Hi, we need an eight-channel pipetting workstation on a wheeled stand. Diagnostics labs want to move patient samples from tubes into plates for nucleic acid extraction without doing it by hand. They run the machines themselves and pay for the repairs, so their own technician must get a dead channel working again within half an hour, with hand tools. Plan for 100 a year. It's a premium product, but we're a small machine and sheet-metal shop, and at that volume we can't pay for moulds or press dies.

The tubes are 13 to 18 mm wide, up to 120 mm tall and barcoded. Plates are ANSI/SLAS microplates with 96 wells on a 9 mm grid. Tips are bought: 1 ml, conductive, 95 mm long, with a grooved collar of 5.8 mm bore. It should hold at least 40 tubes, 4 plates and 4 tip racks at once, read every tube's barcode on the way in, and be able to repeat a few single samples. I want 1 ml in one stroke, within 2% at 100 µl, and no more than 2.5 s to cross the deck. Used tips go into a bag.

The cabinet gets 1.3 m of wall, 1.1 m front to back when nobody is loading, and 2 m of height. The whole thing stays under 250 kg, rolls to another room now and then, and stands firm when it gets there. The operator's screen has a VESA 100 mount and sits beside the cabinet, with a keyboard shelf that takes 100 N. Supply is 230 V, 600 W at most, and the PC connects by USB. Everything near the samples gets wiped with disinfectant. Nobody may reach the arm while it moves, and no tip may sink into a tube when the power fails.

**Design reasoning**

**1. Tubes and wells need different spacings**

Tubes up to 18 mm wide can't stand 9 mm apart, but the wells do. A rigid eight-tip head therefore can't serve both. A pantograph could spread the tips evenly, but it couldn't pick out single samples for a repeat. I give each channel its own Y, Z and plunger drive. The cost is 24 motors for these three motions.

The design loads are 35 N along Y, 30 N along Z with 45 N at tip pick-up, and an arm that I estimate at 26 kg.

**2. Two banks that face each other**

A channel with its motors can't be 9 mm thick. Two facing banks give each channel 18 mm, and only the slim heads interleave on the centre line.
- Away from its motors, a channel is 17.2 mm thick, which leaves 0.8 mm. Heads are 8.8 mm thick, which leaves 0.2 mm.
- The Y motors are 42 mm square and 33 mm long. They sit at two heights, 43 mm apart, on alternating frames A and B. Motor and frame together take 35.5 of the 36 mm between like frames, because the motor is sunk 2.5 mm.

**3. An arm carried only from the rear**

A gantry with a second rail in front would stand in the way of loading. I hang the 650 mm arm from a hollow 48 x 220 mm beam between the rear posts.
- With all channels forward, 26 kg × 9.81 × 0.45 m = 115 N m. Rails 150 mm apart turn that into 380 N on each of four size 15 carriages, which are rated above 10 kN.
- X travel is 770 mm: it covers 30 tracks of 22.5 mm and reaches into the waste box. The arm is 323 mm wide over its covers, so it sweeps 1,093 mm. That sets the 1,124 mm cabinet.
- All eight tips share y 145 to 610. Tube centres lie at 148 to 608.

**4. Drives**

- **X:** 49 N peak at the pulley's 19.1 mm radius is 0.94 N m, from a 70 W servo motor through 5:1. Less about 10 N of friction, 39 N / 26 kg = 1.5 m/s². Crossing takes 770/500 + 0.5/1.5 = 1.9 s.
- **Y:** each channel turns its own nut on a fixed screw of 12.7 mm lead, so two channels share one screw. 35 N × 12.7 / 2π = 0.07 N m, about 0.09 with losses. The motor gives 0.13 N m at 1,200 rpm.
- **Z:** a short belt turns a screw of the same lead. 30 N needs about 0.08 N m, against 0.12 at 600 rpm. The 45 N at tip pick-up takes all of that 0.12, so this stroke must run slower, where the motor gives more; its force is to be tested.
- **Power failure:** a brake on each Z would add mass and current. A long spring pulls 2.6 N at the top against a head of about 2.4 N, and 7.3 N at the bottom. The 0.2 N at the top proves little until a head is weighed, but 17 mm down, where a tip would enter the tallest tube, the pull is 3.0 N. A relay shorts the motor coils, so the head can only creep, and from inside a tube only upward.

**5. Air displacement in a head that comes off whole**

Tubing filled with system liquid would need priming and could carry samples over, so I use a plunger above each tip.
- A 4.7 mm plunger with 73 mm of stroke moves π/4 × 4.7² × 73 = 1,267 µl.
- At 1 mm lead, 2 µl is 0.12 of a turn, which an encoder resolves easily.
- A tip pushed onto a cone needs a high force and seats at varying heights. Here an O-ring is squeezed into the collar's groove while the tip sits on a shoulder. A 4.75:1 lever turns the actuator's 10 N into 47.5 N before friction.
- Cylinder and tip sense the liquid electrically, so liner, yoke and arms are PPS-GF40. Cylinder and sleeves are stainless 304; plunger and coupler are 303.

**6. One loader for thirty tracks**

Hand scanning invites mix-ups, and a feeder on each track means thirty motors. One belt-driven slide carries a lift, a feed gear and the barcode reader to any track. 0.6 N m at the gear's 25 mm radius gives 24 N; a 3 kg carrier at friction 0.3 needs 9 N. Two pinions, one on each side of the reader's lane, keep hold of the carrier's rack.

Each acetal rib has one undercut flank, which holds its carrier down and refuses a reversed one. The deck is 3 mm stainless, with a seal in its seam.

**7. A hood to service, a shutter to load**

Opening the whole hood for each carrier would be clumsy. A shutter in it rises 150 mm and clears a 120 mm tube by 27 mm. Two 100 N struts act behind the hinge when the hood is shut, so they hold it closed. At 80° they give 200 N × 136 mm = 27 N m, against about 22 N m from a 7 kg hood.

Either guard cuts the arm's motors. The loader keeps running under an open shutter, with no drive above 60 N.

An emergency stop on the right front post cuts arm and loader alike. Without it, only an opened guard would stop the arm, and only the hood the loader. Turning it free restarts nothing; that takes a command at the PC.

**8. Stand and side shelf**

The frame is 30 mm wide S235 box tube. Castors are rated at 150 kg. On an uneven floor two diagonal ones may carry nearly all of the estimated 210 kg, so 105 kg each; at the full 250 kg it is 125, too much for the 120 kg size. Four M16 feet take over when it is parked.

Shelf and screen hang on one cranked 45 x 3 tube. Their weight plus 100 N at the shelf's far corner make about 125 N m: 125,000 / 3,900 mm³ = 32 MPa, against a yield of 235.

**9. Power and moving cables**

The peak is 24 V × 19.5 A = 468 W. The logic rail is never switched, so an opened guard costs X, Y and the plungers no position; Z homes again. Flat cables roll in troughs or loops and are held at both ends. There are no hoses.

**Making**

- **Posts, trims, stiles, bearers, beam and carriers:** sawn from 6063 profiles, then drilled or milled. They need a constant section. Our own sections each take an extrusion die; the buyer must say whether his ban on press dies covers those.
- **Arm and channel plates:** laser-cut 6061, with seats milled and dowel holes reamed.
- **Panels:** laser-cut sheet, folded where an edge needs stiffness.
- **Head pieces:** mostly turned or milled; cylinder and sleeves are sawn from precision tube, and the lever is laser-cut.
- **Corner caps:** sintered PA12, since they curve both ways and a mould is ruled out.
- **Bought:** motors, rails, screws, belts, supply, reader, emergency stop, castors, screen.

**Assembly and service**

1. Weld and coat the stand; fit castors, feet, top, side shelf and screen.
2. Build base plate, bearers, loader, supply and main board; add posts, emergency stop and deck.
3. Fit the X beam with its drive. Build the arm with its channels on the bench, and hang it by eight M6 screws.
4. Load the carriers; fit hood, roof and panels; lift the cabinet onto the stand.

For a repair, spread the channels, unplug the head and undo three M2.5 screws. The O-ring comes off with its slotted stop disc. A dead Y motor takes longer: the screw that it shares must first be drawn out to the front.

**Check against the brief**

| Target | Verdict |
|---|---|
| Eight channels, 1 ml in one stroke | Met, 1,267 µl |
| 2% at 100 µl | To be tested |
| 40 tubes, 4 plates, 4 racks | Met: 48, 5 and 5 |
| Tubes 13 to 18 wide, 120 tall | Met: 18.5 mm bores, with rubber fingers that leave 12.6 free and fold back for wider tubes; a raised tip clears them by 17 mm |
| Every barcode read | To be tested |
| Single repeats; used tips bagged | Met |
| Cross in 2.5 s | 1.9 s calculated; to be tested |
| 1.3 m wide, 2 m high | Met: 1.22 m with the USB lead and the castors turned sideways, 1.78 m |
| 1.1 m deep | Met: 1.0 m with the loading shelf on, which leaves 0.1 m for the mains plug |
| 250 kg | Met by estimate, 210 kg; to be weighed |
| Rolls, then stands firm | Castors hold the full 250 kg on two wheels; both to be tested |
| VESA 100, USB | Met |
| Shelf 100 N | Tube met; welds to be load-tested |
| 230 V, 600 W | Not shown: about 560 W, 468 / 0.88 plus 25 for the screen, leaves only 7% on an estimate; to be measured, and the motor currents capped if it is over |
| Wiped with disinfectant | To be tested on acrylic and paint |
| Repair in half an hour | To be tested on a head, a Z drive and a Y motor |
| Arm out of reach | Missed until the guards lock: they cut the motors, but a hand is faster; stopping time to be tested |
| No sinking tip | To be tested |
| Cost | Not costed |

Carriers waiting on the shelf stick out, to 1.21 m in all. Open question to the lab: does waiting count as loading? If not, this misses the 1.1 m, and no carrier may stay on the shelf between runs.

Weak spots that I accept:
- Pipetting pauses while the shutter is open.
- The Z spring relies on 1.2 N wound into its closed coils, which its maker must hold.
- The 0.2 mm between heads relies on stored Y offsets.

One I don't accept: the guards don't lock. Braked at (49 + 10) / 26 = 2.3 m/s², the arm takes 0.22 s to stop, and a hand at 1.6 m/s gets 0.35 m in. That needs a motor that still brakes: merely cut, the arm coasts on its friction for 0.5 × 26 / 10 = 1.3 s. How the X drive brakes after a guard or the emergency stop has cut it must be settled before release. Hood and shutter each need a lock that opens only once the arm stands still; loading then waits for the arm. Still to be worked out are where each lock sits, what pull it must hold, how it learns safely that the arm has stopped, and how it is released when the power fails.

The model that follows lacks both locks. They must be in before a lab gets the machine.

design.py (build123d, millimetres) builds the pieces and their assembly, and ends with product, the parts list, where each made piece names the folder of its shop programs. Part 1 of 6:

FILE: design.py
"""Eight-channel pipetting workstation on a wheeled stand: x to the right, y to the rear, z up."""

import math
from collections import defaultdict
from functools import cache

from build123d import *


UP, DOWN, LEFT, RIGHT, FRONT, REAR = (0, 0, 1), (0, 0, -1), (-1, 0, 0), (1, 0, 0), (0, -1, 0), (0, 1, 0)
SIDES = (-1, 1)
PITCH = {2: 0.4, 2.5: 0.45, 3: 0.5, 4: 0.7, 5: 0.8, 6: 1, 8: 1.25, 10: 1.5, 12: 1.75, 16: 2}
CLEAR = {2: 2.4, 2.5: 2.9, 3: 3.4, 4: 4.5, 5: 5.5, 6: 6.6, 8: 9, 10: 11}
CAP_HEAD = {2: 3.8, 2.5: 4.5, 3: 5.5, 4: 7, 5: 8.5, 6: 10, 8: 13}
PANEL_T, BRACKET_T, GLUE_GAP = 1.5, 2, 0.05
DOWEL_TIGHT, DOWEL_SLIP = {3: 2.98, 4: 3.98, 6: 5.98}, {3: 3.02, 4: 4.02, 6: 6.05}  # reamed
LINK_PIN_D, STOP_PIN_D, LOADER_PIN_D, ANCHOR_D = 2, 3, 4, 2  # spring pins and grooved pins, in drilled holes

# Stand
TUBE, TUBE_WALL, TUBE_R, RAIL_H, SHELF_RAIL_H = 30, 2, 3, 40, 20
LEG_X, INNER_X, SHELF_RAIL_X = 515, 325, 285
STAND_D = 700
STAND_LOW, STAND_HIGH, BOARD_T, BOARD_OVER = 195, 755, 25, (30, 25)
LOW_SHELF_Z, STAND_TOP = STAND_LOW + RAIL_H, STAND_HIGH + BOARD_T
BOARD_SCREWS = (-420, -140, 140, 420)
CASTOR_PLATE, CASTOR_PLATE_T, CASTOR_IN, WHEEL_D, CASTOR_TRAIL = 115, 12, 30, 150, 45
CASTOR_H = STAND_LOW - CASTOR_PLATE_T
JACK_D, JACK_L = 50, 95
CARTONS = {"Tip carton": (298, 430), "Cartridge carton": (330, 382), "Plate box": (130, 145), "Reagent box": (132, 127)}
CARTON_D = 480

# Side shelf and monitor
SOCKET_XY, SOCKET_Z, SOCKET_L, SOCKET_D, SOCKET_WALL = (512, -65), 190, 220, 55, 3
BUSH_FLANGE, BUSH_IN, KNOB_IN = 22, 112, 50
BUSH_SEAT, BUSH_PLAY, SHELF_DISC = (50, BUSH_IN + 8), 0.5, (200, 6)
POST_SWING = (-199.8, 0.8)  # the side shelf meets the cabinet at both ends
CRANK_D, CRANK_WALL, CRANK_R, CRANK_ANGLE, CRANK_REACH, CRANK_SWING, CRANK_BEND_Z = 45, 3, 90, 70, 375, 41, 495
SLEEVE_Z = 803
SIDE_SHELF, SIDE_SHELF_AT, SIDE_SHELF_RIM, SIDE_SHELF_T = (394, 390), (765, 205), 24, 2
SIDE_SHELF_Z = SLEEVE_Z + SOCKET_L
BOW_D, BOW_WALL, BOW_Z, BOW_SWING, BOW_START = 22, 2, 1000, 12, 22
BOW_PATH = ((270, 55, 45), (35, 65, 220), (55, 0, 0))  # straight, angle and radius of the bend after it
MONITOR, MONITOR_REACH, MONITOR_TILT, VESA = (400, 345, 22), 164, 7, 100
HUMP = (260, 136, 62)
CRANK_START_Z = SOCKET_Z + SOCKET_L - BUSH_IN
CRANK_SLANT = (CRANK_REACH - 2 * CRANK_R * (1 - math.cos(math.radians(CRANK_ANGLE)))) / math.sin(math.radians(CRANK_ANGLE))
CRANK_RISE = 2 * CRANK_R * math.sin(math.radians(CRANK_ANGLE)) + CRANK_SLANT * math.cos(math.radians(CRANK_ANGLE))
CRANK_PATH = ((CRANK_BEND_Z - CRANK_START_Z, CRANK_ANGLE, CRANK_R), (CRANK_SLANT, -CRANK_ANGLE, CRANK_R), (SLEEVE_Z + BUSH_IN - CRANK_BEND_Z - CRANK_RISE, 0, 0))

# Cabinet
HALF_W, DEPTH, CORNER_R = 562, 793, 15
BASE_Z, BASE_T, POST_TOP, TOP_T = 810, 6, 1627, 4
FLOOR_Z = BASE_Z + BASE_T
POST_W, POST_D, POST_WALL, POST_L = 65, 50, 4, POST_TOP - FLOOR_Z
POST_X = HALF_W - POST_W
POST_PORTS, POST_LEAD_X, POST_EARTH_Z, LAMP_LEAD = ((20, 41), (44, 9)), 41, 960, (30, 1595)
FEET = [(s * 375, y) for s in SIDES for y in (135, 687)]
PANEL_SCREW_Z, PANEL_SCREW_Y, REAR_SCREW_X = (860, 1100, 1340, 1580), 61, 520
TRIM_Z, TRIM_H, TRIM_R, TRIM_FOOT, TRIM_LEDGE, TRIM_PROUD = POST_TOP + TOP_T, 34, 30, 53, 57.5, 8
ROOF_Z = TRIM_Z + TRIM_H
LONG_TRIM_SCREWS, SIDE_TRIM_SCREWS, SIDE_ROOF_SCREWS = (-400, -130, 130, 400), (-260, 0, 260), (-270, -118, -82, 82, 118, 270)
CAP_SNAP, CAP_PEG = (27, 30, 13.2), (48, 20, 8.2)  # place from the corner, and hole
TOP_BAR_Y, TOP_BAR_Z, TOP_BAR = (DEPTH + sum(SIDE_ROOF_SCREWS[1:3])) / 2, 1732, (940, 50, 70)
TOP_BRACKET_W, TOP_BRACKET_H, TOP_BRACKET_LIP, TOP_BRACKET_WALL, TOP_BRACKET_CAP = (59, 46), 111, 10, 7, 15
TOP_BRACKET_D, TOP_BAR_PORT = 60, 19
SWITCH_AT, POST_PLUG_AT, BAR_PLUG_AT, PLUG_HOLE = (-518, 973), (-527, 1158), (-390, 1745), 10
ESTOP_AT, ESTOP_BOX, ESTOP_EAR, ESTOP_SCREWS, ESTOP_ENTRY = (522, 973), (40, 84, 36), (12, 4), (-36, 36), (16, 10)  # box: width, height, depth; ear: height, thickness
BAND_X, BAND_Y, BAND_POST_X, BAND_SCREW_Z, SILL_SCREWS, SILL = 470, 2, 350, (852, 897), (-350, -190, 190, 350), (16, 14)
SILL_TOP = 934  # just under the carriers
HOOK_X, HOOK_Z, HOOK_T = 484, (851, 918), 6
STUD_SEAT = (6.05, 1.9)  # sunk so far, a stud's 8 mm shoulder leaves the hook plate 0.1 of play
LEAD_HOLDER, LEAD_Z = (-430, 905), 886
USB_AT, HOLDER_HOLE = (260, 842), 18
BEARER_Y, BEARER_W, BEARER_T, BEARER_FOOT, BEARER_L = (154, 320, 530, 670), 30, 4, 6, 1090
BEARER_SCREWS, BEARER_WINDOWS, BAY_Z = (-520, -250, 0, 250, 520), (-510, -330, -165, 165, 330, 510), 872

# Hood
HOOD_X, HOOD_Y, HOOD_LOW, HOOD_SEAM, HOOD_T, HOOD_OPEN = 492, -6, 940, 1356, 2, 80
STILE_W, STILE_D, STILE_FOOT = 25, 28, 10
STILE_X, STILE_Z = HOOD_X - STILE_W, HOOD_LOW + STILE_FOOT
WINDOW, WINDOW_Z, PANE_T = (825, 137), (1436, 1281), 3
HOOD_SCREWS = [(s * 482, z) for s in SIDES for z in (1368, 1607)] + [(0, 1602)]
MID_Y, MID_LOW, MID_HIGH, MID_LIP, MID_GROOVE, LIGHT_Z = 2, 1108, 1364, 12, 2.6, 1131
SHUTTER_Y, SHUTTER_TOP, HANDLE, HANDLE_SCREWS = 15, 1118, (744, 21, 18), (-330, -110, 110, 330)
SHUTTER_TRAVEL = MID_LOW - HOOD_LOW - HANDLE[2]
SHUTTER_EAR, SHUTTER_LAND, FELT_SLOT = (35, 450), 60, 1.7
HOOD_BAR_Z = 1596
PIVOT, PIVOT_BORE = (8.7, 1613), 12  # y, z
STRUT_X, STRUT_Y, STRUT_Z = 485, 36, (1200, 1480)
LIGHT_BOARD, LIGHT_STUDS, STUD_HOLE = (336, 22), (-146.25, 11.25, 146.25), 3
INTERLOCK_Z, INTERLOCK_HOLES, SHUTTER_SWITCH_Z = 1060, (-11, 11), SILL_TOP - 4
SHUTTER_MAGNET_AT = (-442, 956)

# Loading shelf, in its own frame: x across, y = 0 at the face that meets the cabinet, z = 0 on the bed
TRAY_HALF, TRAY_D, TRAY_T, CHEEK_T, CHEEK, TRAY_AT = 474, 185, 20, 20, (200, 60, 120), (22, -46)
TRAY_SCREWS = [(x, y) for x in (-360, 0, 360) for y in (-14, -68, -122)]
TRAY_SLOT_Y, TRAY_TOP_T, CHEEK_SCREWS = -152, 4, (-35, -165)

# Deck
TRACKS, TRACK = 30, 22.5
TRACK_X = [(k - (TRACKS - 1) / 2) * TRACK for k in range(TRACKS)]
CARRIER_Z, GUIDE_T, DECK_T = 935, 4, 3
DECK_Z = CARRIER_Z - GUIDE_T
BEARER_H = DECK_Z - DECK_T - FLOOR_Z
GUIDE_SCREWS, DECK_SCREW_X, DECK_HALF, DECK_SEAM = tuple(range(-315, 316, 90)), 530, 554, 3
GUIDE, GUIDE_CHAMFER, STOP_BAR, STOP_SCREW_X = (690, 24), 1.5, (10, 16), (-315, -90, 90, 315)
ENTRY_D, ENTRY_T, ENTRY_SCREWS = 45, 10, [TRACK_X[k] for k in (2, 11, 18, 27)]
RIB_W, RIB_H, RIB_UNDERCUT, RIB_PLAY = 7, 3, 2.5, 0.15  # the left flank is undercut at 45 degrees
CARRIER_Y, CARRIER_L, CARRIER_W, CARRIER_H, CARRIER_TOP, SITES = 128, 497, 134.4, 92, 5, [56 + 96 * k for k in range(5)]
FOOT_X, CARRIER_MAGNET_X, CARRIER_MAGNET_Z, MAGNET_SEAT = 2.5 * TRACK, 1.5, 8.5, (6.1, 3)
WAITING_Y, DETENT_X, DETENT_D = 86, -7, 4  # on the loading shelf a carrier clicks home with its rear end at WAITING_Y
MODULE, RACK_X, RACK_Z, RACK_W, RACK_H = 1, 8.4, 0.3, 5, 6  # from the middle of the track, and over the carrier's underside
TUBE_CARRIER, TUBE_SITES, TUBE_BORE, TUBE_FLOOR, TUBE_MOUTH, TUBE_SLIT = (22, 50), [20 + 20 * k for k in range(24)], 18.5, 12, (18.7, 5), (8, 16)
SAMPLE_TUBE, GRIP_D, GRIP_T, DRILL_POINT = (13, 100), 12.6, 1.5, 118  # ISO 6710 tube; the carrier takes 13 to 18
PLATE, WELL = (127.76, 85.48), 9  # ANSI/SLAS 1 and 4 microplate
WASTE_X, WASTE_Y, WASTE, NEEDLE_Y = 430, 500, (160, 400, 130), 232
CABLE_HOLE = (0, 770)

# X axis
ARM_X, X_REACH = 75, 385
BEAM_L, BEAM_D, BEAM_H, BEAM_Z = 970, 48, 220, 1326
BEAM_Y, BEAM_TOP = DEPTH - POST_D, BEAM_Z + BEAM_H / 2
BEAM_PLATE, BEAM_PLATE_T, BEAM_PLATE_SCREWS = (425, 550, -50, 50), 12, [(x, z) for x in (440, 470) for z in (-28, 28)]
BEAM_SCREWS = [(s * (POST_X + POST_PORTS[0][0]), z) for s in SIDES for z in (-35, 35)]
X_RAIL_Z, X_RAIL_L, X_RAIL_HOLES, X_BLOCK_X = (-75, 75), BEAM_L, (*range(-450, 0, 120), *range(90, 451, 120)), 66
X_HOLE_ZONE = 0.2  # position of the rails' threads in the beam
X_PULLEY_X, X_PULLEY_Y, X_PULLEY_D, X_BELT_Z = 445, BEAM_Y + BEAM_D / 2, 37, 22  # AT5, 24 teeth
X_MOTOR_Z, X_ROOF_T, X_PLATE_T, X_PLATE_SCREWS = 35, 5, 12, [(32, y) for y in (-10, 10)]  # outward from the pulley
X_STOP, X_STOP_Z, X_BUFFER = (30, 26, 30), 12, (15, 20, 30)
CARRIAGE, CARRIAGE_TOP, ARM_DOWELS, RAIL_SEAT = (200, 12, 210), 146, (-80, 80), (20, 1)
ARM_SCREWS = [(x, z) for x in (-30, 30) for z in (-90, -30, 30, 90)]
TROUGH_Z, TROUGH_W, SCALE_Z, FLAG_Z, FLAG_T = 1100, 56, 12, -30, 1
TROUGH_Y = DEPTH - POST_D - TROUGH_W / 2

# Ball guides: rail width and height, screw, counterbore depth and diameter, hole; carriage width, length, height, gap, holes along and across, their depth
# Of a rail's holes only those that take a screw are drawn
RAIL_7, RAIL_W7, RAIL_12, RAIL_15 = (7, 4.8, 2, 2.3, 4.2, 2.4), (14, 5.2, 3, 3.2, 6, 3.5), (12, 8, 3, 4.5, 6, 3.5), (15, 15, 4, 5.3, 7.5, 4.5)  # MGN7, MGW7, MGN12, HGR15
BLOCK_7, BLOCK_W7, BLOCK_12, BLOCK_15 = (17, 30.8, 8, 1.5, 13, 12, 2.5), (25, 31.2, 9, 1.9, 10, 19, 3), (27, 45.4, 13, 3, 20, 20, 3.5), (34, 61.4, 28, 4.3, 26, 26, 5)

# Arm, about the line of its tips at the height of its brass bushes. Pairs of heights are for channels of type A and B.
ARM_Z, ARM_IN, WALL_T, ARM_FRONT, FRONT_T, TIE_T, BACK_T = BEAM_Z, 152, 8, 55, 8, 3, 12
X_GAP = BLOCK_15[2] - RAIL_SEAT[1]
ARM_BACK = BEAM_Y - X_GAP - CARRIAGE[1]
ARM_LOW, ARM_HIGH, TIE_HIGH, COVER_HIGH = -118, 139, 22, 250
TIE_BUSH_X, TIE_BUSH_FLANGE, TIE_SCREWS = 65, 30, ((40, -3), (103, -47), (80, -82))
WALL_BACK_SCREWS, WALL_FRONT_SCREWS = (-95, -25, 45, 120), (-102, -40, 8)
WALL_BACK_DOWELS, WALL_FRONT_DOWELS, Y_RAIL_DOWELS, Y_SCALE_Z = (-70, 85), (-75, -22), (-280, 0, 280), 72
WALL_SLOT_L = 6  # for the upper dowel of each pair
Y_RAIL_Z, Y_RAIL_L, Y_RAIL_HOLES = (-100, 37), 625, tuple(range(-300, 301, 120))
COVER_SCREWS = [(y, z) for y in (-270, 0, 270) for z in (-75, 125)]
CHANNELS, CHANNEL_PITCH, Y_FIRST, Y_SHARED, Y_DRAWN = 8, 9, 82, 465, 25  # all eight channels reach the shared depth
Y_TRAVEL = Y_SHARED + (CHANNELS - 1) * CHANNEL_PITCH
Y_MIDDLE = Y_FIRST + (Y_TRAVEL + (CHANNELS - 1) * CHANNEL_PITCH) / 2
Y_STOP_Y = Y_MIDDLE - Y_FIRST + (BLOCK_W7[1] + STOP_PIN_D) / 2
Y_STOPS = [(s * Y_STOP_Y, Y_RAIL_Z[1] + 10) for s in SIDES]
SPINDLE_X, SPINDLE_Z, SPINDLE_D, Y_LEAD = 128, (-53, -10), 6.35, 12.7  # 1/4 by 1/2 inch lead screws
ARM_BOARD, ARM_BOARD_Z, TIE_BUSH_D, SPINDLE_SEAT = (150, 56), 212, 12, 6.4
Y_TROUGH, Y_TROUGH_L, Y_TROUGH_Z, Y_TROUGH_RIM, Y_TROUGH_FLOOR = (48, 25), 625, 126, 7, 3
Y_LANE, TROUGH_CLIP_Y, CABLE_ARM_SCREWS, BUS_CLIP_X, BUS_CLIP_Z = 8.9, 420, (-68, -17), (70, -20), 110

# Channel: x outward from the tip's axis, y across its thickness, z as in the arm
# Its motors are two channels thick. They stand outboard of the frame's waist, at other heights on types A and B, so that neighbours nest.
HALF_T, FRAME_T, FRAME_X, FRAME_TOP = 8.6, 5, (55, 106.5, 136, 149), 283  # inner edge, waist, ears, and the Y motor's ear
FRAME_FACE = FRAME_T - HALF_T
Y_STEPPER, Z_STEPPER = (42, 33, 31, 3, 22, 12), (35, 36, 26, 3, 22, 5)  # NEMA 17 and 14: side, length, hole spacing, screw, pilot, shaft
Y_MOTOR_SEAT = 2.5
Y_SLIDE_SCREWS, Y_SLIDE_DOWELS, Y_READ_SCREWS = [(x, s * 19) for x in (118, 131) for s in SIDES], [(124.5, s * 19) for s in SIDES], (122, 130)
Z_RAIL_X, Z_HOME, Z_TRAVEL, Z_RAIL_L, Z_RAIL_HOLES, Z_RAIL_DOWELS = 64, 69, 210, 240, (-105, -60, -15, 30, 75), (-90, 90)
Z_SCREW_X, Z_SCREW_Y, Z_SCREW_D, Z_LEAD, Z_NUT = 92, 2.5, 4.76, 12.7, (8, 24)  # 3/16 by 1/2 inch lead screw
Z_MOTOR_X, Z_DRIVE_REACH, Z_PLATE_T, Z_PLATE_SCREWS, Z_TAKE_UP = 128, 154, 8, (84, 100), 1  # the reach counts from the middle of the rail
Z_PULLEY_D, Z_PULLEY_W, Z_PULLEY_RIM, Z_PULLEY_NOSE, Z_BEARING = 12.22, 6.6, 0.8, 1.5, (3, 7, 3)  # GT2, 20 teeth; bearing 683
Z_STOPS = (Z_HOME + (BLOCK_7[1] + STOP_PIN_D) / 2, Z_HOME - Z_TRAVEL - (BLOCK_7[1] + STOP_PIN_D) / 2)
SPRING_X, SPRING_Z, MAGNET_AT = 76, (Z_HOME - 43, 276), (59.5, 102)
Z_SPRING_WIRE, Z_SPRING_D, Z_SPRING_COILS, Z_SPRING_FREE = 0.6, 6.5, 290, 185  # 2.6 N at the top, where it carries the 2.4 N head
Z_SPRING_TENSION = 1.2  # newtons, wound into its closed coils
Z_SHOULDER_W, Z_LUG_W = 1, 8  # the slide's shoulder between carriage and spring, and its lug for the spring's anchor
CHANNEL_BOARD, CHANNEL_BOARD_AT, CHANNEL_CLIP_AT, RIBBON_CLIP_AT = (44, 134), (50, 194), (33.5, 148), (24, 274)

# Pipetting head: z from the stop shoulder of the tip
MANDREL_Z = CARRIER_Z + 235
HEAD_Z = MANDREL_Z - ARM_Z
NOSE, SPINE_X, BODY_LOW, BODY_TOP, WINDOW_Z0, WINDOW_Z1 = 4.4, (20, 28.5), 92, 226, 135, 219
PLUNGER_D, PLUNGER_LOW, STROKE, SCREW_X, PLUNGER_LEAD, YOKE_H, EAR = 4.7, 20, 73, 13.5, 1, 11, 11
CYLINDER_Z, PORT_Z, SEAL_Z, SQUEEZE_Z, EJECTOR_Z = (12, 121), 124, (127, 129), (6.6, 88), (5, 77)
CYLINDER, SQUEEZE_TUBE, EJECTOR_TUBE = (6, 5), (7, 6.2), (8, 7.2)  # outside and bore
LINER, PORT_GROOVE, DISC_SLOT = (7, 5.2), (6.4, 1.5), (1, 0.4)
PLUNGER_BUSH, GUIDE_BAND, GUIDE_BAND_Z = (6.1, 4.78, 5), (4.96, 4.2), (2, 5)
CYLINDER_SEAT, LINER_SEAT, NUT_SEAT, PLUNGER_RELIEF, STEM_RELIEF = CYLINDER[0] + GLUE_GAP, LINER[0] + GLUE_GAP, 6 + GLUE_GAP, (2.3, 1.2), (1.9, 1.3)
RING_SEAT, RING_LEAD_IN = 3, (0.15, 20, 0.5)  # the O-ring's seat on the stem, and its lead-in to ISO 3601-2: depth, degrees and blend radius
LEVER_Z, LEVER_X, LEVER_T, LEVER_BORE, SQUEEZE_TRAVEL = 85.5, (7, 13, 41.5), 1, 2, 1
LEVER_FORK = 1.3  # from the sleeve's pin to the fork's end, and to its throat
EJECTOR_PIN_D, EJECTOR_BORE, EJECTOR_ARM_H, CLIP_D, CLIP_GROOVE = 2.5, 2.6, 8, 1.9, 0.55  # DIN 6799 1.9
EJECTOR_SPRING_WIRE, EJECTOR_SPRING_D, EJECTOR_SPRING_COILS, EJECTOR_SPRING_FREE = 0.4, 4.2, 18, 24
LEDGE_Z, ACTUATOR_EAR, EJECTOR_X, EJECTOR_DROP = (96, 101), 10, 20.5, 5
HEAD_SCREWS, HEAD_SCREW_X = (184, 194, 204), 24.5
HEAD_BOARD, HEAD_BOARD_AT, HEAD_BOARD_SCREWS = (30.5, 130), (36.75, 197), (142, 213)
HEAD_CLIP_AT = (43.5, 257.5)
TIP_L, TIP_DROP = 95, 60

# Loader: x from the middle of the track that it serves
LOADER_TRACK, LOADER_Y, LOADER_RAIL_L, LOADER_RAIL_HOLES = 1, 111, 720, [-337.5 + 75 * k for k in range(9)] + [287.5]
LOADER_BLOCK_X, LOADER_Z, LOADER_T, LOADER_WALL_X, LOADER_SPAN = -22, FLOOR_Z + BLOCK_12[2], 3, 95, (74, 137)
LOADER_PULLEY_X, LOADER_BELT_Y, LOADER_BELT_Z, LOADER_PULLEY_D = 435, 144, 850, 12.22  # GT2, 20 teeth
FEED_Y, FEED_FACE, LIFT, LIFT_X, LIFT_FLOOR, LIFT_T = 108, 16, 10, 52, 872, 3
FEED_HEAD, FEED_PILOT, FEED_PCD, FEED_SHAFT = (32, 28), 16, 26, 6  # 32 mm planetary gearhead on a NEMA 14 stepper
# The reader's lane lies between the waiting carriers and the loaded ones; a pinion on each side of it reaches their racks.
GEAR_TEETH, PINION_TEETH, GEAR_W, PINION_ANGLE = 50, 20, 4, 54  # at this angle both pinions fit one rack at once
GEAR_CENTRES, PINION_Z = MODULE * (GEAR_TEETH + PINION_TEETH) / 2, CARRIER_Z + RACK_Z + MODULE * (1 - PINION_TEETH / 2) - LIFT
PINION_Y, FEED_Z = GEAR_CENTRES * math.sin(math.radians(PINION_ANGLE)), PINION_Z - GEAR_CENTRES * math.cos(math.radians(PINION_ANGLE))
LIFT_RAIL_Z, LIFT_RAIL_L, LIFT_RAIL_HOLES, LOADER_CLAMP = 892, 60, (-22.5, 22.5), (-26, 131.5)
MAST_X, MAST_Z, MAST_SCREWS = 150, 900, [(FEED_Y + s * 17, 917) for s in SIDES]
HOME_SENSOR_AT, LIFT_SENSOR_AT, CARRIER_SENSOR_AT, SENSOR_L = (5, 130), (94, 880), (-8, 80), 25
READER_Y, READER_Z, READER, BELT_TAKE_UP = FEED_Y, 1013, (20, 28, 30), 6
READER_STOP = (READER_Y + (READER[0] + STOP_PIN_D) / 2, READER_Z - (READER[0] + STOP_PIN_D) / 2)
LOADER_BOARD, LOADER_BOARD_AT, LOADER_CLIPS = (90, 58), (-88, 105), ((-160, 71), (-116, 92))  # on the base plate, and under the slide

# Electrics under the deck
SUPPLY, SUPPLY_AT, SUPPLY_HOLES = (225, 124, 41), (-330, 440), (150, 50)
MASTER_BOARD, MASTER_AT, BOARD_LIFT, COVER_LIFT = (200, 130), (-40, 440), 10, 70
INLET_X, FAN_X, EARTH_AT = -420, 165, [(-460, 712 + 14 * k) for k in range(6)]
DECK_EARTH, PANEL_EARTH_X = (440, 740), -480

# Sockets, from the middle of their boards
SOCKET_H = 6
MASTER_SOCKETS = {"supply": (-86, 40), "arm": (14, 56), "x motor": (52, 56), "home": (76, 56), "usb": (88, 36), "fan": (88, 22),
                  "hood": (-74, -57), "shutter": (-56, -57), "lights": (-36, -57), "loader": (-16, -57), "loader motor": (30, -57), "stop": (60, -57)}
ARM_SOCKETS = {"bus": (-46, -18), "scale": (44, -18), **{k: (10 * (-1) ** k, 11 * ((k - 1) // 2 - 1.5)) for k in range(1, CHANNELS + 1)}}
CHANNEL_SOCKETS = {"bus": (-6, -61), "head": (-6, 61), "y motor": (8, 44), "z motor": (8, 54), "scale": (13, 9)}
HEAD_SOCKETS = {"bus": (5, -53), "plunger": (4, -44), "pressure": (4, 50), "squeeze": (4, 59)}
LOADER_SOCKETS = {"bus": (-38, 0), "lift": (38, 12), "feed": (38, 0), "swivel": (38, -12), "reader": (22, -23), "carrier": (0, 24), "home": (11, 24), "down": (22, 24)}
LIGHT_SOCKETS = {"in": (-164, 0), "out": (164, 0)}

# Flat cables that roll: width and thickness; and the clip that holds one on edge: width, length and height
X_RIBBON, Y_RIBBON, NARROW_RIBBON, EDGE_CLIP = (20, 3), (13, 1), (5, 1), (5, 8, 10.4)
CLIP_BASE, CLIP_THREAD, CLIP_SCREW_X = 2.5, 3.4, 4


def block(x0, x1, y0, y1, z0, z1, mode=Mode.ADD):
    """A box between two corners."""
    with Locations(((x0 + x1) / 2, (y0 + y1) / 2, (z0 + z1) / 2)):
        Box(abs(x1 - x0), abs(y1 - y0), abs(z1 - z0), mode=mode)


def pocket(*corners):
    block(*corners, mode=Mode.SUBTRACT)


def facing(point, way):
    """The place at point whose z axis points the given way."""
    z, x = Vector(way).normalized(), Vector(REAR if abs(way[0]) > 0.9 else RIGHT)
    return Location(Plane(point, x_dir=x - z * x.dot(z), z_dir=z))


def boss(d, length, way, *points):
    """Cylinders that stand on the points."""
    with Locations(*[facing(p, way) for p in points]):
        Cylinder(d / 2, length, align=(Align.CENTER, Align.CENTER, Align.MIN))


def drill(d, depth, way, *points, sink=0):
    """Holes from the points of a face that looks the given way; sink: countersunk for that size of ISO 10642 screw."""
    with Locations(*[facing(p, way) for p in points]):
        Cylinder(d / 2, depth, align=(Align.CENTER, Align.CENTER, Align.MAX), mode=Mode.SUBTRACT)
        if sink:
            Cone(d / 2, 1.12 * sink, 1.12 * sink - d / 2, align=(Align.CENTER, Align.CENTER, Align.MAX), mode=Mode.SUBTRACT)


def counterbore(size, depth, through, way, *points):
    """Clearance holes with room for the heads of cap screws."""
    drill(CLEAR[size], through, way, *points)
    drill(CAP_HEAD[size] + (0.4 if size < 3 else 1), depth, way, *points)


def grid(a, b, at=(0, 0)):
    """The corners of a rectangle a x b."""
    return [(at[0] + i * a / 2, at[1] + j * b / 2) for i in SIDES for j in SIDES]


def outline(*corners):
    """A polygon in the open sketch; a third number rounds that corner."""
    with BuildSketch() as sketch:
        with BuildLine():
            Polyline(*[c[:2] for c in corners], close=True)
        make_face()
        for x, y, r in (c for c in corners if len(c) == 3):
            fillet(sketch.vertices().sort_by_distance((x, y, 0))[0], r)
    face = sketch.sketch.face()
    return face if face.normal_at().Z > 0 else -face


def lathe(*corners):
    """Revolves (radius, z) corners about the z axis."""
    revolve(Plane.XZ * outline(*corners), Axis.Z)


def upright(face, y0, y1, mode=Mode.ADD):
    """Extrudes a face drawn in x and z from y0 to y1."""
    extrude(Plane.XZ.offset(-y0) * face, y1 - y0, dir=REAR, mode=mode)


def across(face, x0, x1, mode=Mode.ADD):
    """Extrudes a face drawn in y and z from x0 to x1."""
    extrude(Plane.YZ.offset(x0) * face, x1 - x0, dir=RIGHT, mode=mode)


def flat(face, z0, z1, mode=Mode.ADD):
    """Extrudes a face drawn in x and y from z0 to z1."""
    extrude(Plane.XY.offset(z0) * face, z1 - z0, dir=UP, mode=mode)


def rounded(a0, a1, b0, b1, r):
    return outline((a0, b0, r), (a1, b0, r), (a1, b1, r), (a0, b1, r))


def slots(length, width, points, angle=0):
    with BuildSketch() as sketch:
        with Locations(*points):
            SlotOverall(length, width, rotation=angle)
    return sketch.sketch


def flange(middle, width, out, rise, t, height):
    """A right-angle flange at a radius of one thickness. middle: where the sheet's outer face begins to curve; height: over that face."""
    plane = Plane(middle, x_dir=out, z_dir=Vector(out).cross(Vector(rise)))
    with BuildSketch(plane) as section:
        with BuildLine():
            CenterArc((0, 2 * t), 2 * t, -90, 90)
            Polyline((2 * t, 2 * t), (2 * t, height), (t, height), (t, 2 * t))
            CenterArc((0, 2 * t), t, -90, 90)
            Line((0, t), (0, 0))
        make_face()
    extrude(section.sketch, width / 2, both=True)


def centre_line(path):
    """The edges of a bent tube that starts up the z axis and bends toward +x."""
    point, heading, edges = Vector(), 0, []
    way = lambda a: Vector(math.sin(math.radians(a)), 0, math.cos(math.radians(a)))
    for straight, angle, radius in path:
        edges.append(Edge.make_line(point, point := point + way(heading) * straight))
        if angle:
            chord = 2 * radius * math.sin(math.radians(abs(angle)) / 2)
            edges.append(Edge.make_tangent_arc(point, way(heading), point := point + way(heading + angle / 2) * chord))
            heading += angle
    return edges


def bent_tube(d, wall, path):
    with BuildPart() as tube:
        with BuildSketch():
            Circle(d / 2)
            Circle(d / 2 - wall, mode=Mode.SUBTRACT)
        sweep(path=Wire(centre_line(path)))
    return tube.part


def plain_tube(d, bore, z0, z1):
    with BuildPart() as tube:
        lathe((bore / 2, z0), (d / 2, z0), (d / 2, z1), (bore / 2, z1))
    return tube.part


def hexagon(af, z0, z1, mode=Mode.ADD):
    with BuildSketch(Plane.XY.offset(z0)) as section:
        RegularPolygon(af / 2, 6, major_radius=False)
    extrude(section.sketch, z1 - z0, mode=mode)


def board_holes(size, inset=4):
    return grid(size[0] - 2 * inset, size[1] - 2 * inset)


def bare_board(size, holes, d):
    with BuildPart() as board:
        Box(*size, 1.6, align=(Align.CENTER, Align.CENTER, Align.MIN))
        drill(d, 1.6, DOWN, *[(x, y, 0) for x, y in holes])
    return board.part


# ---------------------------------------------------------------- standard parts

@cache
def make_cap_screw(d, length):
    with BuildPart() as screw:
        boss(CAP_HEAD[d], d, UP, (0, 0, 0))
        boss(d, length, DOWN, (0, 0, 0))
        hexagon(round(1.6 * d) / 2, 0.45 * d, d, Mode.SUBTRACT)
    return screw.part


@cache
def make_button_screw(d, length):
    with BuildPart() as screw:
        lathe((0, -length), (d / 2, -length), (d / 2, 0), (0.95 * d, 0), (0.95 * d, 0.1 * d), (0.72 * d, 0.38 * d), (0.42 * d, 0.55 * d), (0, 0.55 * d))
        hexagon(0.62 * d, 0.2 * d, d, Mode.SUBTRACT)
    return screw.part


@cache
def make_countersunk_screw(d, length):
    with BuildPart() as screw:
        lathe((0, -length), (d / 2, -length), (d / 2, -0.62 * d), (1.12 * d, 0), (0, 0))
        hexagon(0.62 * d, -0.4 * d, 0, Mode.SUBTRACT)
    return screw.part


@cache
def make_set_screw(d, length):
    with BuildPart() as screw:
        boss(d, length, DOWN, (0, 0, 0))
        hexagon(d / 2, -d / 2, 0, Mode.SUBTRACT)
    return screw.part


@cache
def make_wood_screw(d, length):
    with BuildPart() as screw:
        lathe((0, -length), (d / 2, 1.2 * d - length), (d / 2, 0), (d, 0), (d, 0.7 * d, 0.4 * d), (0, 0.7 * d))
        hexagon(0.8 * d, 0.2 * d, d, Mode.SUBTRACT)
    return screw.part


@cache
def make_shoulder_screw(d, length):
    thread, thread_l, head, head_h = {6: (5, 9.5, 10, 4.5), 8: (6, 11, 13, 5.5)}[d]
    with BuildPart() as screw:
        boss(thread, thread_l, DOWN, (0, 0, 0))
        boss(d - 0.04, length, UP, (0, 0, 0))
        boss(head, head_h, UP, (0, 0, length))
        hexagon(d / 2, length + 2, length + head_h, Mode.SUBTRACT)
    return screw.part


@cache
def make_nut(d):
    af, height = {3: (5.5, 2.4), 4: (7, 3.2), 5: (8, 4.7), 6: (10, 5.2), 10: (16, 8.4), 16: (24, 14.8)}[d]
    with BuildPart() as nut:
        hexagon(af, 0, height)
        drill(d, height, DOWN, (0, 0, 0))
    return nut.part


@cache
def make_dowel(d, length):
    with BuildPart() as pin:
        boss(d, length, UP, (0, 0, 0))
    return pin.part


@cache
def make_spring_pin(d, length):
    """A coiled pin, drawn as it sits in its hole; free, it is 7% larger."""
    return plain_tube(d + 0.03, 0.6 * d, 0, length)


@cache
def make_buffer():
    with BuildPart() as buffer:
        lathe((0, -3), (4.2, -3), (5, 0), (0, 0))
    return buffer.part


@cache
def make_ring(d, bore, length):
    return plain_tube(d, bore, 0, length)


@cache
def make_grommet(hole, sheet, lip=2):
    with BuildPart() as grommet:
        r = hole / 2
        lathe((r - 2, -1.5), (r + 2, -1.5), (r + 2, 0), (r, 0), (r, sheet), (r + lip, sheet), (r + lip - 0.6, sheet + 1.5), (r - 2, sheet + 1.5))
    return grommet.part


@cache
def make_hole_plug(sheet):
    with BuildPart() as plug:
        r = PLUG_HOLE / 2
        lathe((0, -2), (r + 2, -2, 1.5), (r + 2, 0), (r, 0), (r, sheet), (r + 0.5, sheet), (r - 0.2, sheet + 2), (r - 1.2, sheet + 2), (r - 1.2, 0), (0, 0))
    return plug.part


@cache
def make_ribbon_clip(ribbon, count=1):
    """A screw-on clamp for flat cables that run along x; its screw lies under them."""
    with BuildPart() as clip:
        half, top = ribbon[0] / 2, CLIP_BASE + count * ribbon[1] + 0.2
        block(-6, 6, -half - 1.5, half + 1.5, 0, top + 1.2)
        pocket(-6, 6, -half - 0.2, half + 0.2, CLIP_BASE, top)
        drill(7, 1.2, DOWN, (0, 0, top))
        drill(CLEAR[3], CLIP_BASE, UP, (0, 0, CLIP_BASE), sink=3)
    return clip.part


def edge_clip(width, length, height):
    """It holds a narrow flat cable on edge, along y."""
    a, b, slit = width / 2, length / 2, NARROW_RIBBON[1] / 2 + 0.05
    block(-a, a, -b, b, 0, height)
    pocket(-slit, slit, -b, b, height - 6.5, height)


@cache
def make_edge_clip(height):
    with BuildPart() as clip:
        edge_clip(*EDGE_CLIP[:2], height)
        drill(2, CLIP_THREAD, DOWN, (0, 0, 0))
    return clip.part


@cache
def make_loader_clip():
    height = EDGE_CLIP[2]
    with BuildPart() as clip:
        edge_clip(16, 20, height)
        drill(CLEAR[3], height, UP, (CLIP_SCREW_X, 0, height), sink=3)
    return clip.part


@cache
def make_proximity_switch():
    with BuildPart() as switch:
        lathe((0, 0), (2.2, 0), (2.5, 0.3), (2.5, SENSOR_L), (0, SENSOR_L))
    return switch.part


@cache
def make_sensor_nut():
    with BuildPart() as nut:
        hexagon(7, 0, 2.5)
        drill(5, 2.5, DOWN, (0, 0, 0))
    return nut.part


def gear_face(teeth):
    """A 20 degree involute spur gear with a tooth on +x."""
    pitch = MODULE * teeth / 2
    base, root, tip = pitch * math.cos(math.radians(20)), pitch - 1.25 * MODULE, pitch + MODULE
    involute = lambda r: math.tan(a := math.acos(min(1, base / r))) - a
    half = lambda r: math.degrees((math.pi * MODULE / 4 - 0.04) / pitch + involute(pitch) - involute(r))
    at = lambda k, side, r: Vector(r, 0).rotate(Axis.Z, 360 * k / teeth + side * half(r))
    with BuildSketch() as gear:
        with BuildLine():
            for k in range(teeth):
                for side in SIDES:
                    ThreePointArc(*[at(k, side, r) for r in (max(base, root), pitch, tip)])
                    if base > root:
                        Line(at(k, side, root), at(k, side, base))
                Line(at(k, -1, tip), at(k, 1, tip))
                Line(at(k, 1, root), at(k + 1, -1, root))
        make_face()
    face = gear.sketch.face()
    return face if face.normal_at().Z > 0 else -face


def rail_section(rail, play=0):
    w, h = rail[0] / 2 + play, rail[1]
    side = [(w, 0), (w, 0.55 * h + play), (w - 0.13 * h, 0.68 * h), (w, 0.81 * h - play), (w, h + play)]
    return outline(*side, *[(-a, b) for a, b in reversed(side)])


@cache
def make_rail(rail, length, holes):
    with BuildPart() as part:
        across(rail_section(rail), -length / 2, length / 2)
        drill(rail[5], rail[1], UP, *[(x, 0, rail[1]) for x in holes])
        drill(rail[4], rail[3], UP, *[(x, 0, rail[1]) for x in holes])
    return part.part


@cache
def make_carriage(rail, carriage):
    width, length, height, gap, along, over, deep = carriage
    with BuildPart() as part:
        block(-0.35 * length, 0.35 * length, -width / 2, width / 2, gap, height)
        block(-length / 2, length / 2, 0.2 - width / 2, width / 2 - 0.2, gap + 0.1, height - 0.3)
        across(rail_section(rail, 0.04), -length, length, Mode.SUBTRACT)
        drill(rail[2], deep, UP, *[(x, y, height) for x, y in grid(along, over)])
    return part.part


@cache
def make_pulley(d, teeth, bore, width, rim, keyed=False):
    """A flanged timing pulley, its belt centred on z = 0; keyed: the bore has a flat, and is bonded on a motor's shaft."""
    with BuildPart() as pulley:
        with BuildSketch():
            Circle(d / 2)
            with PolarLocations(d / 2, teeth):
                Circle(0.9 * d / teeth, mode=Mode.SUBTRACT)
        extrude(amount=width / 2, both=True)
        boss(d + 6 * rim, rim, UP, (0, 0, width / 2))
        boss(d + 6 * rim, rim, DOWN, (0, 0, -width / 2))
        drill(bore + GLUE_GAP * keyed, width + 2 * rim, UP, (0, 0, width / 2 + rim))
        if keyed:
            block(0.4 * bore, 0.55 * bore, -0.35 * bore, 0.35 * bore, -width / 2 - rim, width / 2 + rim)
    return pulley.part


@cache
def make_belt(span, d, width, t):
    """The back of a timing belt round two like pulleys on the x axis."""
    with BuildPart() as belt:  # its teeth aren't drawn
        with BuildSketch():
            SlotCenterToCenter(span, d + 2 * t)
            SlotCenterToCenter(span, d, mode=Mode.SUBTRACT)
        extrude(amount=width / 2, both=True)
    return belt.part


@cache
def make_stepper(size, length, holes, screw, pilot, shaft, hollow=False):
    """A square stepper's case, behind its face at z = 0; hollow: a lead screw passes right through."""
    with BuildPart() as motor:
        block(-size / 2, size / 2, -size / 2, size / 2, -length, 0)
        chamfer(motor.edges().filter_by(Axis.Z), size / 12)
        boss(pilot, 1.5, UP, (0, 0, 0))
        drill(shaft + 0.06, length + (1.5 if hollow else -1), UP, (0, 0, 1.5))
        drill(screw, 1.5 * screw, UP, *[(x, y, 0) for x, y in grid(holes, holes)])
    return motor.part


@cache
def make_shaft(d, inside, out):
    """A motor's rotor, as far as it shows: its shaft, with a flat."""
    with BuildPart() as shaft:
        boss(d, inside + out, UP, (0, 0, -inside))
        pocket(0.4 * d, d, -d, d, 3, out)
    return shaft.part


# ---------------------------------------------------------------- stand

def stand_tube(height, length, holes=()):
    """Box tube along x, with a vent hole underneath for welding; screws pass through its upper wall only."""
    with BuildPart() as tube:
        with BuildSketch(Plane.YZ):
            RectangleRounded(TUBE, height, TUBE_R)
            RectangleRounded(TUBE - 2 * TUBE_WALL, height - 2 * TUBE_WALL, TUBE_R - TUBE_WALL, mode=Mode.SUBTRACT)
        extrude(amount=length / 2, both=True)
        drill(4.5, TUBE_WALL, DOWN, (0, 0, -height / 2))
        for x in holes:
            drill(4.5, TUBE_WALL, UP, (x, 0, height / 2))
            drill(10.5, TUBE_WALL, DOWN, (x, 0, -height / 2))
    return tube.part


@cache
def make_stand_leg():
    return stand_tube(TUBE, STAND_HIGH - STAND_LOW)


@cache
def make_stand_post():
    return stand_tube(TUBE, STAND_HIGH - STAND_LOW - 2 * RAIL_H)


@cache
def make_long_rail():
    return stand_tube(RAIL_H, 2 * LEG_X - TUBE, BOARD_SCREWS)


@cache
def make_cross_rail():
    return stand_tube(RAIL_H, STAND_D - TUBE)


@cache
def make_short_rail():
    return stand_tube(RAIL_H, LEG_X - TUBE / 2 - SHELF_RAIL_X)


@cache
def make_shelf_rail():
    return stand_tube(SHELF_RAIL_H, 2 * SHELF_RAIL_X)


@cache
def make_castor_plate():
    with BuildPart() as plate:
        with BuildSketch():
            RectangleRounded(CASTOR_PLATE, CASTOR_PLATE, 8)
        extrude(amount=CASTOR_PLATE_T)
        drill(12, CASTOR_PLATE_T, DOWN, (0, 0, 0))
    return plate.part


@cache
def make_jack_sleeve():
    with BuildPart() as sleeve:
        r = JACK_D / 2
        lathe((8, 0), (r - 2, 0), (r, 2), (r, JACK_L - 1), (r - 1, JACK_L), (0, JACK_L), (0, 55), (8, 55))
    return sleeve.part


@cache
def make_low_shelf():
    with BuildPart() as shelf:
        flat(rounded(-LEG_X, LEG_X, TUBE / 2 + 6 - STAND_D / 2, STAND_D / 2 - TUBE / 2 - 6, 4), 0, PANEL_T)
    return shelf.part


@cache
def make_stand_top():
    with BuildPart() as top:
        with BuildSketch():
            RectangleRounded(2 * (LEG_X + BOARD_OVER[0]), STAND_D + 2 * BOARD_OVER[1], 10)
        extrude(amount=BOARD_T)
        drill(2.8, 20, DOWN, *[(x, s * STAND_D / 2, 0) for x in BOARD_SCREWS for s in SIDES])
    return top.part


@cache
def make_castor_stem():
    with BuildPart() as stem:
        lathe((0, -18), (14, -18), (14, -14), (8, -14), (8, -6), (32, -6), (32, 0), (6, 0), (6, 18), (0, 18))
    return stem.part


@cache
def make_castor_fork():
    axle = WHEEL_D / 2 - CASTOR_H
    with BuildPart() as fork:
        across(outline((-34, -20), (44, -20), (CASTOR_TRAIL + 16, axle - 16, 12), (CASTOR_TRAIL - 14, axle - 16, 12)), -23, 23)
        pocket(-20, 20, -60, 90, -200, -24)
        boss(70, 14.95, DOWN, (0, 0, -6.05))
        drill(16.1, 8, UP, (0, 0, -6))
        drill(29, 12, UP, (0, 0, -13.95))
        boss(12, 46, RIGHT, (-23, CASTOR_TRAIL, axle))
    return fork.part


@cache
def make_castor_wheel():
    with BuildPart() as wheel:
        half = [(6.05, 19.9), (14, 19.9), (16, 6), (58, 6), (60, 16), (WHEEL_D / 2, 16, 8)]
        lathe(*half, *[(c[0], -c[1], *c[2:]) for c in reversed(half)])
    return wheel.part


@cache
def make_levelling_foot(thread, d, pad, length):
    with BuildPart() as foot:
        lathe((0, 0), (d / 2, 0), (d / 2, pad / 2), (thread, pad), (thread / 2, pad), (thread / 2, length), (0, length))
        hexagon(1.5 * thread, pad, pad + thread / 2)
    return foot.part


@cache
def make_carton(width, height):
    with BuildPart() as carton:
        block(-width / 2, width / 2, 0, CARTON_D, 0, height)
        pocket(3 - width / 2, width / 2 - 3, 3, CARTON_D - 3, 3, height - 3)
        pocket(-1.5, 1.5, 3, CARTON_D - 3, height - 3, height)
    return carton.part

# ---------------------------------------------------------------- side shelf and monitor

def post_tube(bow):
    with BuildPart() as tube:
        add(plain_tube(SOCKET_D, SOCKET_D - 2 * SOCKET_WALL, 0, SOCKET_L))
        drill(*BUSH_SEAT, DOWN if bow else UP, (0, 0, 0 if bow else SOCKET_L))
        drill(CLEAR[6], 2 * SOCKET_WALL, REAR if bow else RIGHT, (0, SOCKET_D / 2, KNOB_IN) if bow else (SOCKET_D / 2, 0, SOCKET_L - KNOB_IN))
        if bow:
            drill(BOW_D + 0.1, 12, RIGHT, (SOCKET_D / 2, 0, BOW_Z - SLEEVE_Z))
    return tube.part


@cache
def make_post_socket():
    return post_tube(False)


@cache
def make_shelf_sleeve():
    return post_tube(True)


@cache
def make_socket_lug():
    gap, r = -SOCKET_XY[1] - TUBE / 2, SOCKET_D / 2
    with BuildPart() as lug:
        flat(outline((-14, 15), (8, 15), (8, gap), (-9, gap), (-14, gap - 10)), 0, 6)
        drill(2 * r + 0.2, 6, DOWN, (0, 0, 0))
    return lug.part


@cache
def make_post_bush():
    r, bore, low = BUSH_SEAT[0] / 2 + 0.04, (CRANK_D + BUSH_PLAY) / 2, -BUSH_IN - 6
    with BuildPart() as bush:
        lathe((0, low), (r - 1, low), (r, low + 1), (r, 0), (29, 0), (29, BUSH_FLANGE - 3), (26, BUSH_FLANGE), (bore + 1, BUSH_FLANGE), (bore, BUSH_FLANGE - 1), (bore, -BUSH_IN), (0, -BUSH_IN))
        drill(CLEAR[6], 6, RIGHT, (r, 0, -KNOB_IN))
    return bush.part


@cache
def make_cranked_post():
    return bent_tube(CRANK_D, CRANK_WALL, CRANK_PATH)


@cache
def make_monitor_bow():
    return bent_tube(BOW_D, BOW_WALL, BOW_PATH)


@cache
def make_clamp_knob():
    with BuildPart() as knob:
        lathe((0, 0), (3, 0), (3, 12), (7, 12), (7, 14), (16, 17, 2), (16, 25, 3), (0, 25))
        with Locations((0, 0, 20)), PolarLocations(19, 6):
            Cylinder(5.5, 14, mode=Mode.SUBTRACT)
    return knob.part


def tray(width, depth, rim, t):
    """The floor and the four upturned sides of an open tray, in the open part."""
    a, b = width / 2 - 2 * t, depth / 2 - 2 * t
    flat(outline(*[(i * x, j * y) for i, j, order in ((1, 1, 1), (-1, 1, -1), (-1, -1, 1), (1, -1, -1)) for x, y in ((a, b - t), (a - t, b - t), (a - t, b))[::order]]), 0, t)
    for s in SIDES:
        flange((s * a, 0, 0), 2 * (b - t), (s, 0, 0), UP, t, rim)
        flange((0, s * b, 0), 2 * (a - t), (0, s, 0), UP, t, rim)


@cache
def make_side_shelf():
    with BuildPart() as shelf:
        tray(*SIDE_SHELF, SIDE_SHELF_RIM, SIDE_SHELF_T)
    return shelf.part


@cache
def make_shelf_disc():
    return plain_tube(SHELF_DISC[0], SOCKET_D + 0.2, -SHELF_DISC[1], 0)


BOW_AT = Pos(*SOCKET_XY) * Rot(Z=CRANK_SWING) * Pos(CRANK_REACH, 0, 0) * Rot(Z=BOW_SWING - CRANK_SWING)
BOW_PLACE = BOW_AT * Pos(BOW_START, 0, BOW_Z) * Rot(Y=90) * Rot(Z=180)
BOW_END = BOW_PLACE * centre_line(BOW_PATH)[-1]
KNUCKLE = BOW_END @ 1 + (BOW_END % 1) * 12
KNUCKLE_SIDE = tuple(Vector(UP).cross(BOW_END % 1).normalized())
KNUCKLE_SCREW = Vector(KNUCKLE_SIDE) * (BOW_D / 2 + 6) - (BOW_END % 1) * 33


@cache
def make_tilt_knuckle():
    way = BOW_END % 1
    with BuildPart() as knuckle:
        boss(44, 40, REAR, (0, -20, 0))
        boss(28, 42, tuple(-way), (0, 0, 0))
        boss(12, 6, tuple(-Vector(KNUCKLE_SIDE)), KNUCKLE_SCREW)
        drill(BOW_D + 0.06, 30, tuple(-way), -way * 42)
        drill(6, 8, KNUCKLE_SIDE, KNUCKLE_SCREW)
        drill(8.1, 40, REAR, (0, 20, 0))
    return knuckle.part


@cache
def make_tilt_plate():
    plate = HUMP[2] - MONITOR_REACH
    with BuildPart() as part:
        upright(outline((-46, -17), (15, -17, 12), (15, 17, 12), (-46, 17)), -25, 25)
        pocket(-34, 20, -20, 20, -20, 20)
        boss(8, 50, REAR, (0, -25, 0))
        boss(30, -46 - plate, RIGHT, (plate, 0, 0))
        across(rounded(-58, 58, -58, 58, 8), plate, plate + 3)
        drill(CLEAR[4], 3, LEFT, *[(plate, y, z) for y, z in grid(VESA, VESA)])  # VESA 100
    return part.part


@cache
def make_monitor_case():
    width, height, thick = MONITOR
    with BuildPart() as case:
        across(rounded(-width / 2, width / 2, -height / 2, height / 2, 6), 3, thick)
        block(thick, HUMP[2], -HUMP[0] / 2, HUMP[0] / 2, -HUMP[1] / 2, HUMP[1] / 2)
        drill(4, 9, RIGHT, *[(HUMP[2], y, z) for y, z in grid(VESA, VESA)])
    return case.part


@cache
def make_monitor_bezel():
    width, height, _ = MONITOR
    with BuildPart() as bezel:
        across(rounded(3 - width / 2, width / 2 - 3, 3 - height / 2, height / 2 - 3, 4), 0, 3)
        pocket(0, 3, -188, 188, -141, 160)
        block(-1, 0, -35, 35, -162, -150)
    return bezel.part


@cache
def make_monitor_screen():
    with BuildPart() as screen:
        block(1.5, 3, -188, 188, -141, 160)
    return screen.part


@cache
def make_monitor_cap():
    with BuildPart() as cap:
        upright(outline((MONITOR[2], 0), (HUMP[2] + 2, 0), (HUMP[2] + 2, 18, 6), (MONITOR[2], 22)), -HUMP[0] / 2 - 1, HUMP[0] / 2 + 1)
    return cap.part


# ---------------------------------------------------------------- cabinet

def post_screws():
    return [(s * (POST_X + x), y if front else DEPTH - y) for s in SIDES for front in (1, 0) for x, y in POST_PORTS]


def plan(notch_x, notch_y):
    """The cabinet's outline from above, set back between the front posts."""
    return outline((-HALF_W, 0, CORNER_R), (-notch_x, 0), (-notch_x, notch_y), (notch_x, notch_y), (notch_x, 0), (HALF_W, 0, CORNER_R), (HALF_W, DEPTH, CORNER_R), (-HALF_W, DEPTH, CORNER_R))


BEARER_HOLES = [(x, y + BEARER_W / 2 + 2) for x in BEARER_SCREWS for y in BEARER_Y]
BRACKET_HOLES = [(s * HOOK_X, y) for s in SIDES for y in (11, 31)]
BAND_POST_Y = BAND_Y + PANEL_T + SILL[0] / 2
LOADER_STOPS = [(LOADER_BLOCK_X + s * (TRACK_X[-1] + (BLOCK_12[1] + LOADER_PIN_D) / 2), LOADER_Y + 10) for s in SIDES]
HOME_TARGET = (TRACK_X[0] + HOME_SENSOR_AT[0], HOME_SENSOR_AT[1])
LOADER_CLIP_SCREWS = [(x, y - s * CLIP_SCREW_X) for s, (x, y) in zip(SIDES, LOADER_CLIPS)]
USB_SCREWS = [(USB_AT[0] + s * 9.5, USB_AT[1] - s * 12) for s in SIDES]
MASTER_HOLES = board_holes(MASTER_BOARD) + [(-32, 61), (8, -61)]


@cache
def make_base_plate():
    with BuildPart() as plate:
        flat(plan(BAND_X + 1, BAND_Y + PANEL_T), 0, BASE_T)
        flat(slots(100, 8, [(-330 + 20 * k, 615) for k in range(9)], 90), 0, BASE_T, Mode.SUBTRACT)  # air inlet
        for d, points in ((CLEAR[6], post_screws()), (CLEAR[5], BEARER_HOLES + BRACKET_HOLES + [(s * BAND_POST_X, BAND_POST_Y) for s in SIDES]), (10, FEET),
                          (CLEAR[4], grid(*SUPPLY_HOLES, SUPPLY_AT)), (4, EARTH_AT + [HOME_TARGET]), (3, [(MASTER_AT[0] + x, MASTER_AT[1] + y) for x, y in MASTER_HOLES]),
                          (3, [(LOADER_BLOCK_X + x, LOADER_Y) for x in LOADER_RAIL_HOLES] + LOADER_CLIP_SCREWS[:1]), (LOADER_PIN_D, LOADER_STOPS)):
            drill(d, BASE_T, DOWN, *[(x, y, 0) for x, y in points])
    return plate.part


CORNERS = [Pos(x * HALF_W, y * DEPTH) * Rot(Z=90 * k) for k, (x, y) in enumerate(((-1, 0), (1, 0), (1, 1), (-1, 1)))]


def trim_screws():
    long = [(x, y) for x in LONG_TRIM_SCREWS for y in (TRIM_FOOT - TRIM_PROUD, DEPTH - TRIM_FOOT)]
    return long + [(s * (HALF_W - TRIM_FOOT), DEPTH / 2 + y) for s in SIDES for y in SIDE_TRIM_SCREWS]


@cache
def make_top_plate():
    with BuildPart() as plate:
        flat(plan(POST_X - 1, 34), 0, TOP_T)
        flat(rounded(-470, 470, 80, 710, 40), 0, TOP_T, Mode.SUBTRACT)
        pegs = [(d, [tuple((corner * Pos(a, b)).position)[:2] for corner in CORNERS]) for a, b, d in (CAP_SNAP, CAP_PEG)]
        for d, points in ((CLEAR[6], post_screws()), (CLEAR[4], trim_screws()), *pegs):
            drill(d, TOP_T, DOWN, *[(x, y, 0) for x, y in points])
    return plate.part


def post(sx, sy):
    """A corner post. x = 0 is its inner face and y = 0 its outer end face; sx and sy give the corner."""
    at = lambda *corners: [(sx * c[0], sy * c[1], *c[2:]) for c in corners]
    with BuildPart() as part:
        with BuildSketch() as section:
            add(outline(*at((0, 0, 1), (POST_W, 0, CORNER_R), (POST_W, POST_D), (POST_W - 2, POST_D), (POST_W - 2, POST_D + 20), (POST_W - 6, POST_D + 20), (POST_W - 6, POST_D), (0, POST_D, 1))))
            (px, py), (qx, qy), boss, back = *POST_PORTS, 6.5, POST_D - 5
            add(outline(*at((6, POST_WALL, 2), (qx - boss, POST_WALL, 1.5), (qx - boss, qy + boss, 6), (POST_W - POST_WALL, qy + boss, 4), (POST_W - POST_WALL, back, 2),
                            (px + boss, back, 1.5), (px + boss, py - boss, 6), (px - boss, py - boss, 6), (px - boss, back, 1.5), (6, back, 2))), mode=Mode.SUBTRACT)
        extrude(amount=POST_L)
        for way, z in ((DOWN, 0), (UP, POST_L)):
            drill(6, 20, way, *[(x, y, z) for x, y in at(*POST_PORTS)])
        drill(4, 4, (sx, 0, 0), *[(sx * (POST_W - 2), sy * PANEL_SCREW_Y, z - FLOOR_Z) for z in PANEL_SCREW_Z])
        inward = (-sx, 0, 0)
        if sy > 0:
            drill(6, 6, inward, (0, PIVOT[0], PIVOT[1] - FLOOR_Z))
            drill(5, 6, inward, (0, STRUT_Y, STRUT_Z[0] - FLOOR_Z))
        else:
            drill(4, 4, REAR, *[(sx * (REAR_SCREW_X - POST_X), 0, z - FLOOR_Z) for z in PANEL_SCREW_Z])
            drill(8, 16, FRONT, *[(x - sx * POST_X, -POST_D, BEAM_Z + z - FLOOR_Z) for x, z in BEAM_SCREWS if x * sx > 0])
            drill(4, 5, FRONT, *[(sx * x, -POST_D, TROUGH_Z + 30 - FLOOR_Z) for x in (34, 50)])
        if sx < 0 < sy:
            upright(rounded(SWITCH_AT[0] + POST_X - 14, SWITCH_AT[0] + POST_X + 14, SWITCH_AT[1] - FLOOR_Z - 11, SWITCH_AT[1] - FLOOR_Z + 11, 2.5), 0, POST_WALL + 0.5, Mode.SUBTRACT)
            drill(3, 6, inward, *[(0, 36, INTERLOCK_Z + z - FLOOR_Z) for z in INTERLOCK_HOLES])
            drill(PLUG_HOLE, POST_WALL, FRONT, (POST_PLUG_AT[0] + POST_X, 0, POST_PLUG_AT[1] - FLOOR_Z))
            drill(18, 5, REAR, (-POST_LEAD_X, POST_D, BAY_Z - FLOOR_Z))  # way for the switch's leads
            drill(7.5, 6, inward, (0, LAMP_LEAD[0], LAMP_LEAD[1] - FLOOR_Z))  # the lamps' lead rises inside the post
            drill(4, 5, REAR, (-POST_LEAD_X, POST_D, POST_EARTH_Z - FLOOR_Z))
        if sx > 0 and sy > 0:  # the emergency stop, and the way for its lead
            x, z = ESTOP_AT[0] - POST_X, ESTOP_AT[1] - FLOOR_Z
            drill(4, POST_WALL, FRONT, *[(x, 0, z + h) for h in ESTOP_SCREWS])
            drill(PLUG_HOLE, POST_WALL, FRONT, (x, 0, z))
            drill(18, 5, REAR, (POST_LEAD_X, POST_D, BAY_Z - FLOOR_Z))
    return part.part


@cache
def make_front_left_post():
    return post(-1, 1)


@cache
def make_front_right_post():
    return post(1, 1)


@cache
def make_rear_left_post():
    return post(-1, -1)


@cache
def make_rear_right_post():
    return post(1, -1)


def side_panel(usb):
    """x = 0 is the face that lies on the posts; the flanges point to +x."""
    half, high, t = DEPTH / 2 - POST_D - 1, POST_L / 2 - 0.5, PANEL_T
    inner, low = half - 22, high - 2 * t
    with BuildPart() as panel:
        across(outline(*[(i * y, j * z) for i, j, order in ((1, 1, 1), (-1, 1, -1), (-1, -1, 1), (1, -1, -1)) for y, z in ((half, low - t), (inner, low - t), (inner, low))[::order]]), -t, 0)
        for s in SIDES:
            flange((-t, 0, s * low), 2 * inner, (0, 0, s), RIGHT, t, 13)
        drill(CLEAR[4], t, RIGHT, *[(0, s * (DEPTH / 2 - PANEL_SCREW_Y), z - FLOOR_Z - POST_L / 2) for s in SIDES for z in PANEL_SCREW_Z])
        if usb:
            for d, points in ((22, [USB_AT]), (CLEAR[3], USB_SCREWS)):
                drill(d, t, RIGHT, *[(0, y - DEPTH / 2, z - FLOOR_Z - POST_L / 2) for y, z in points])
    return panel.part


@cache
def make_left_panel():
    return side_panel(True)


@cache
def make_right_panel():
    return side_panel(False)
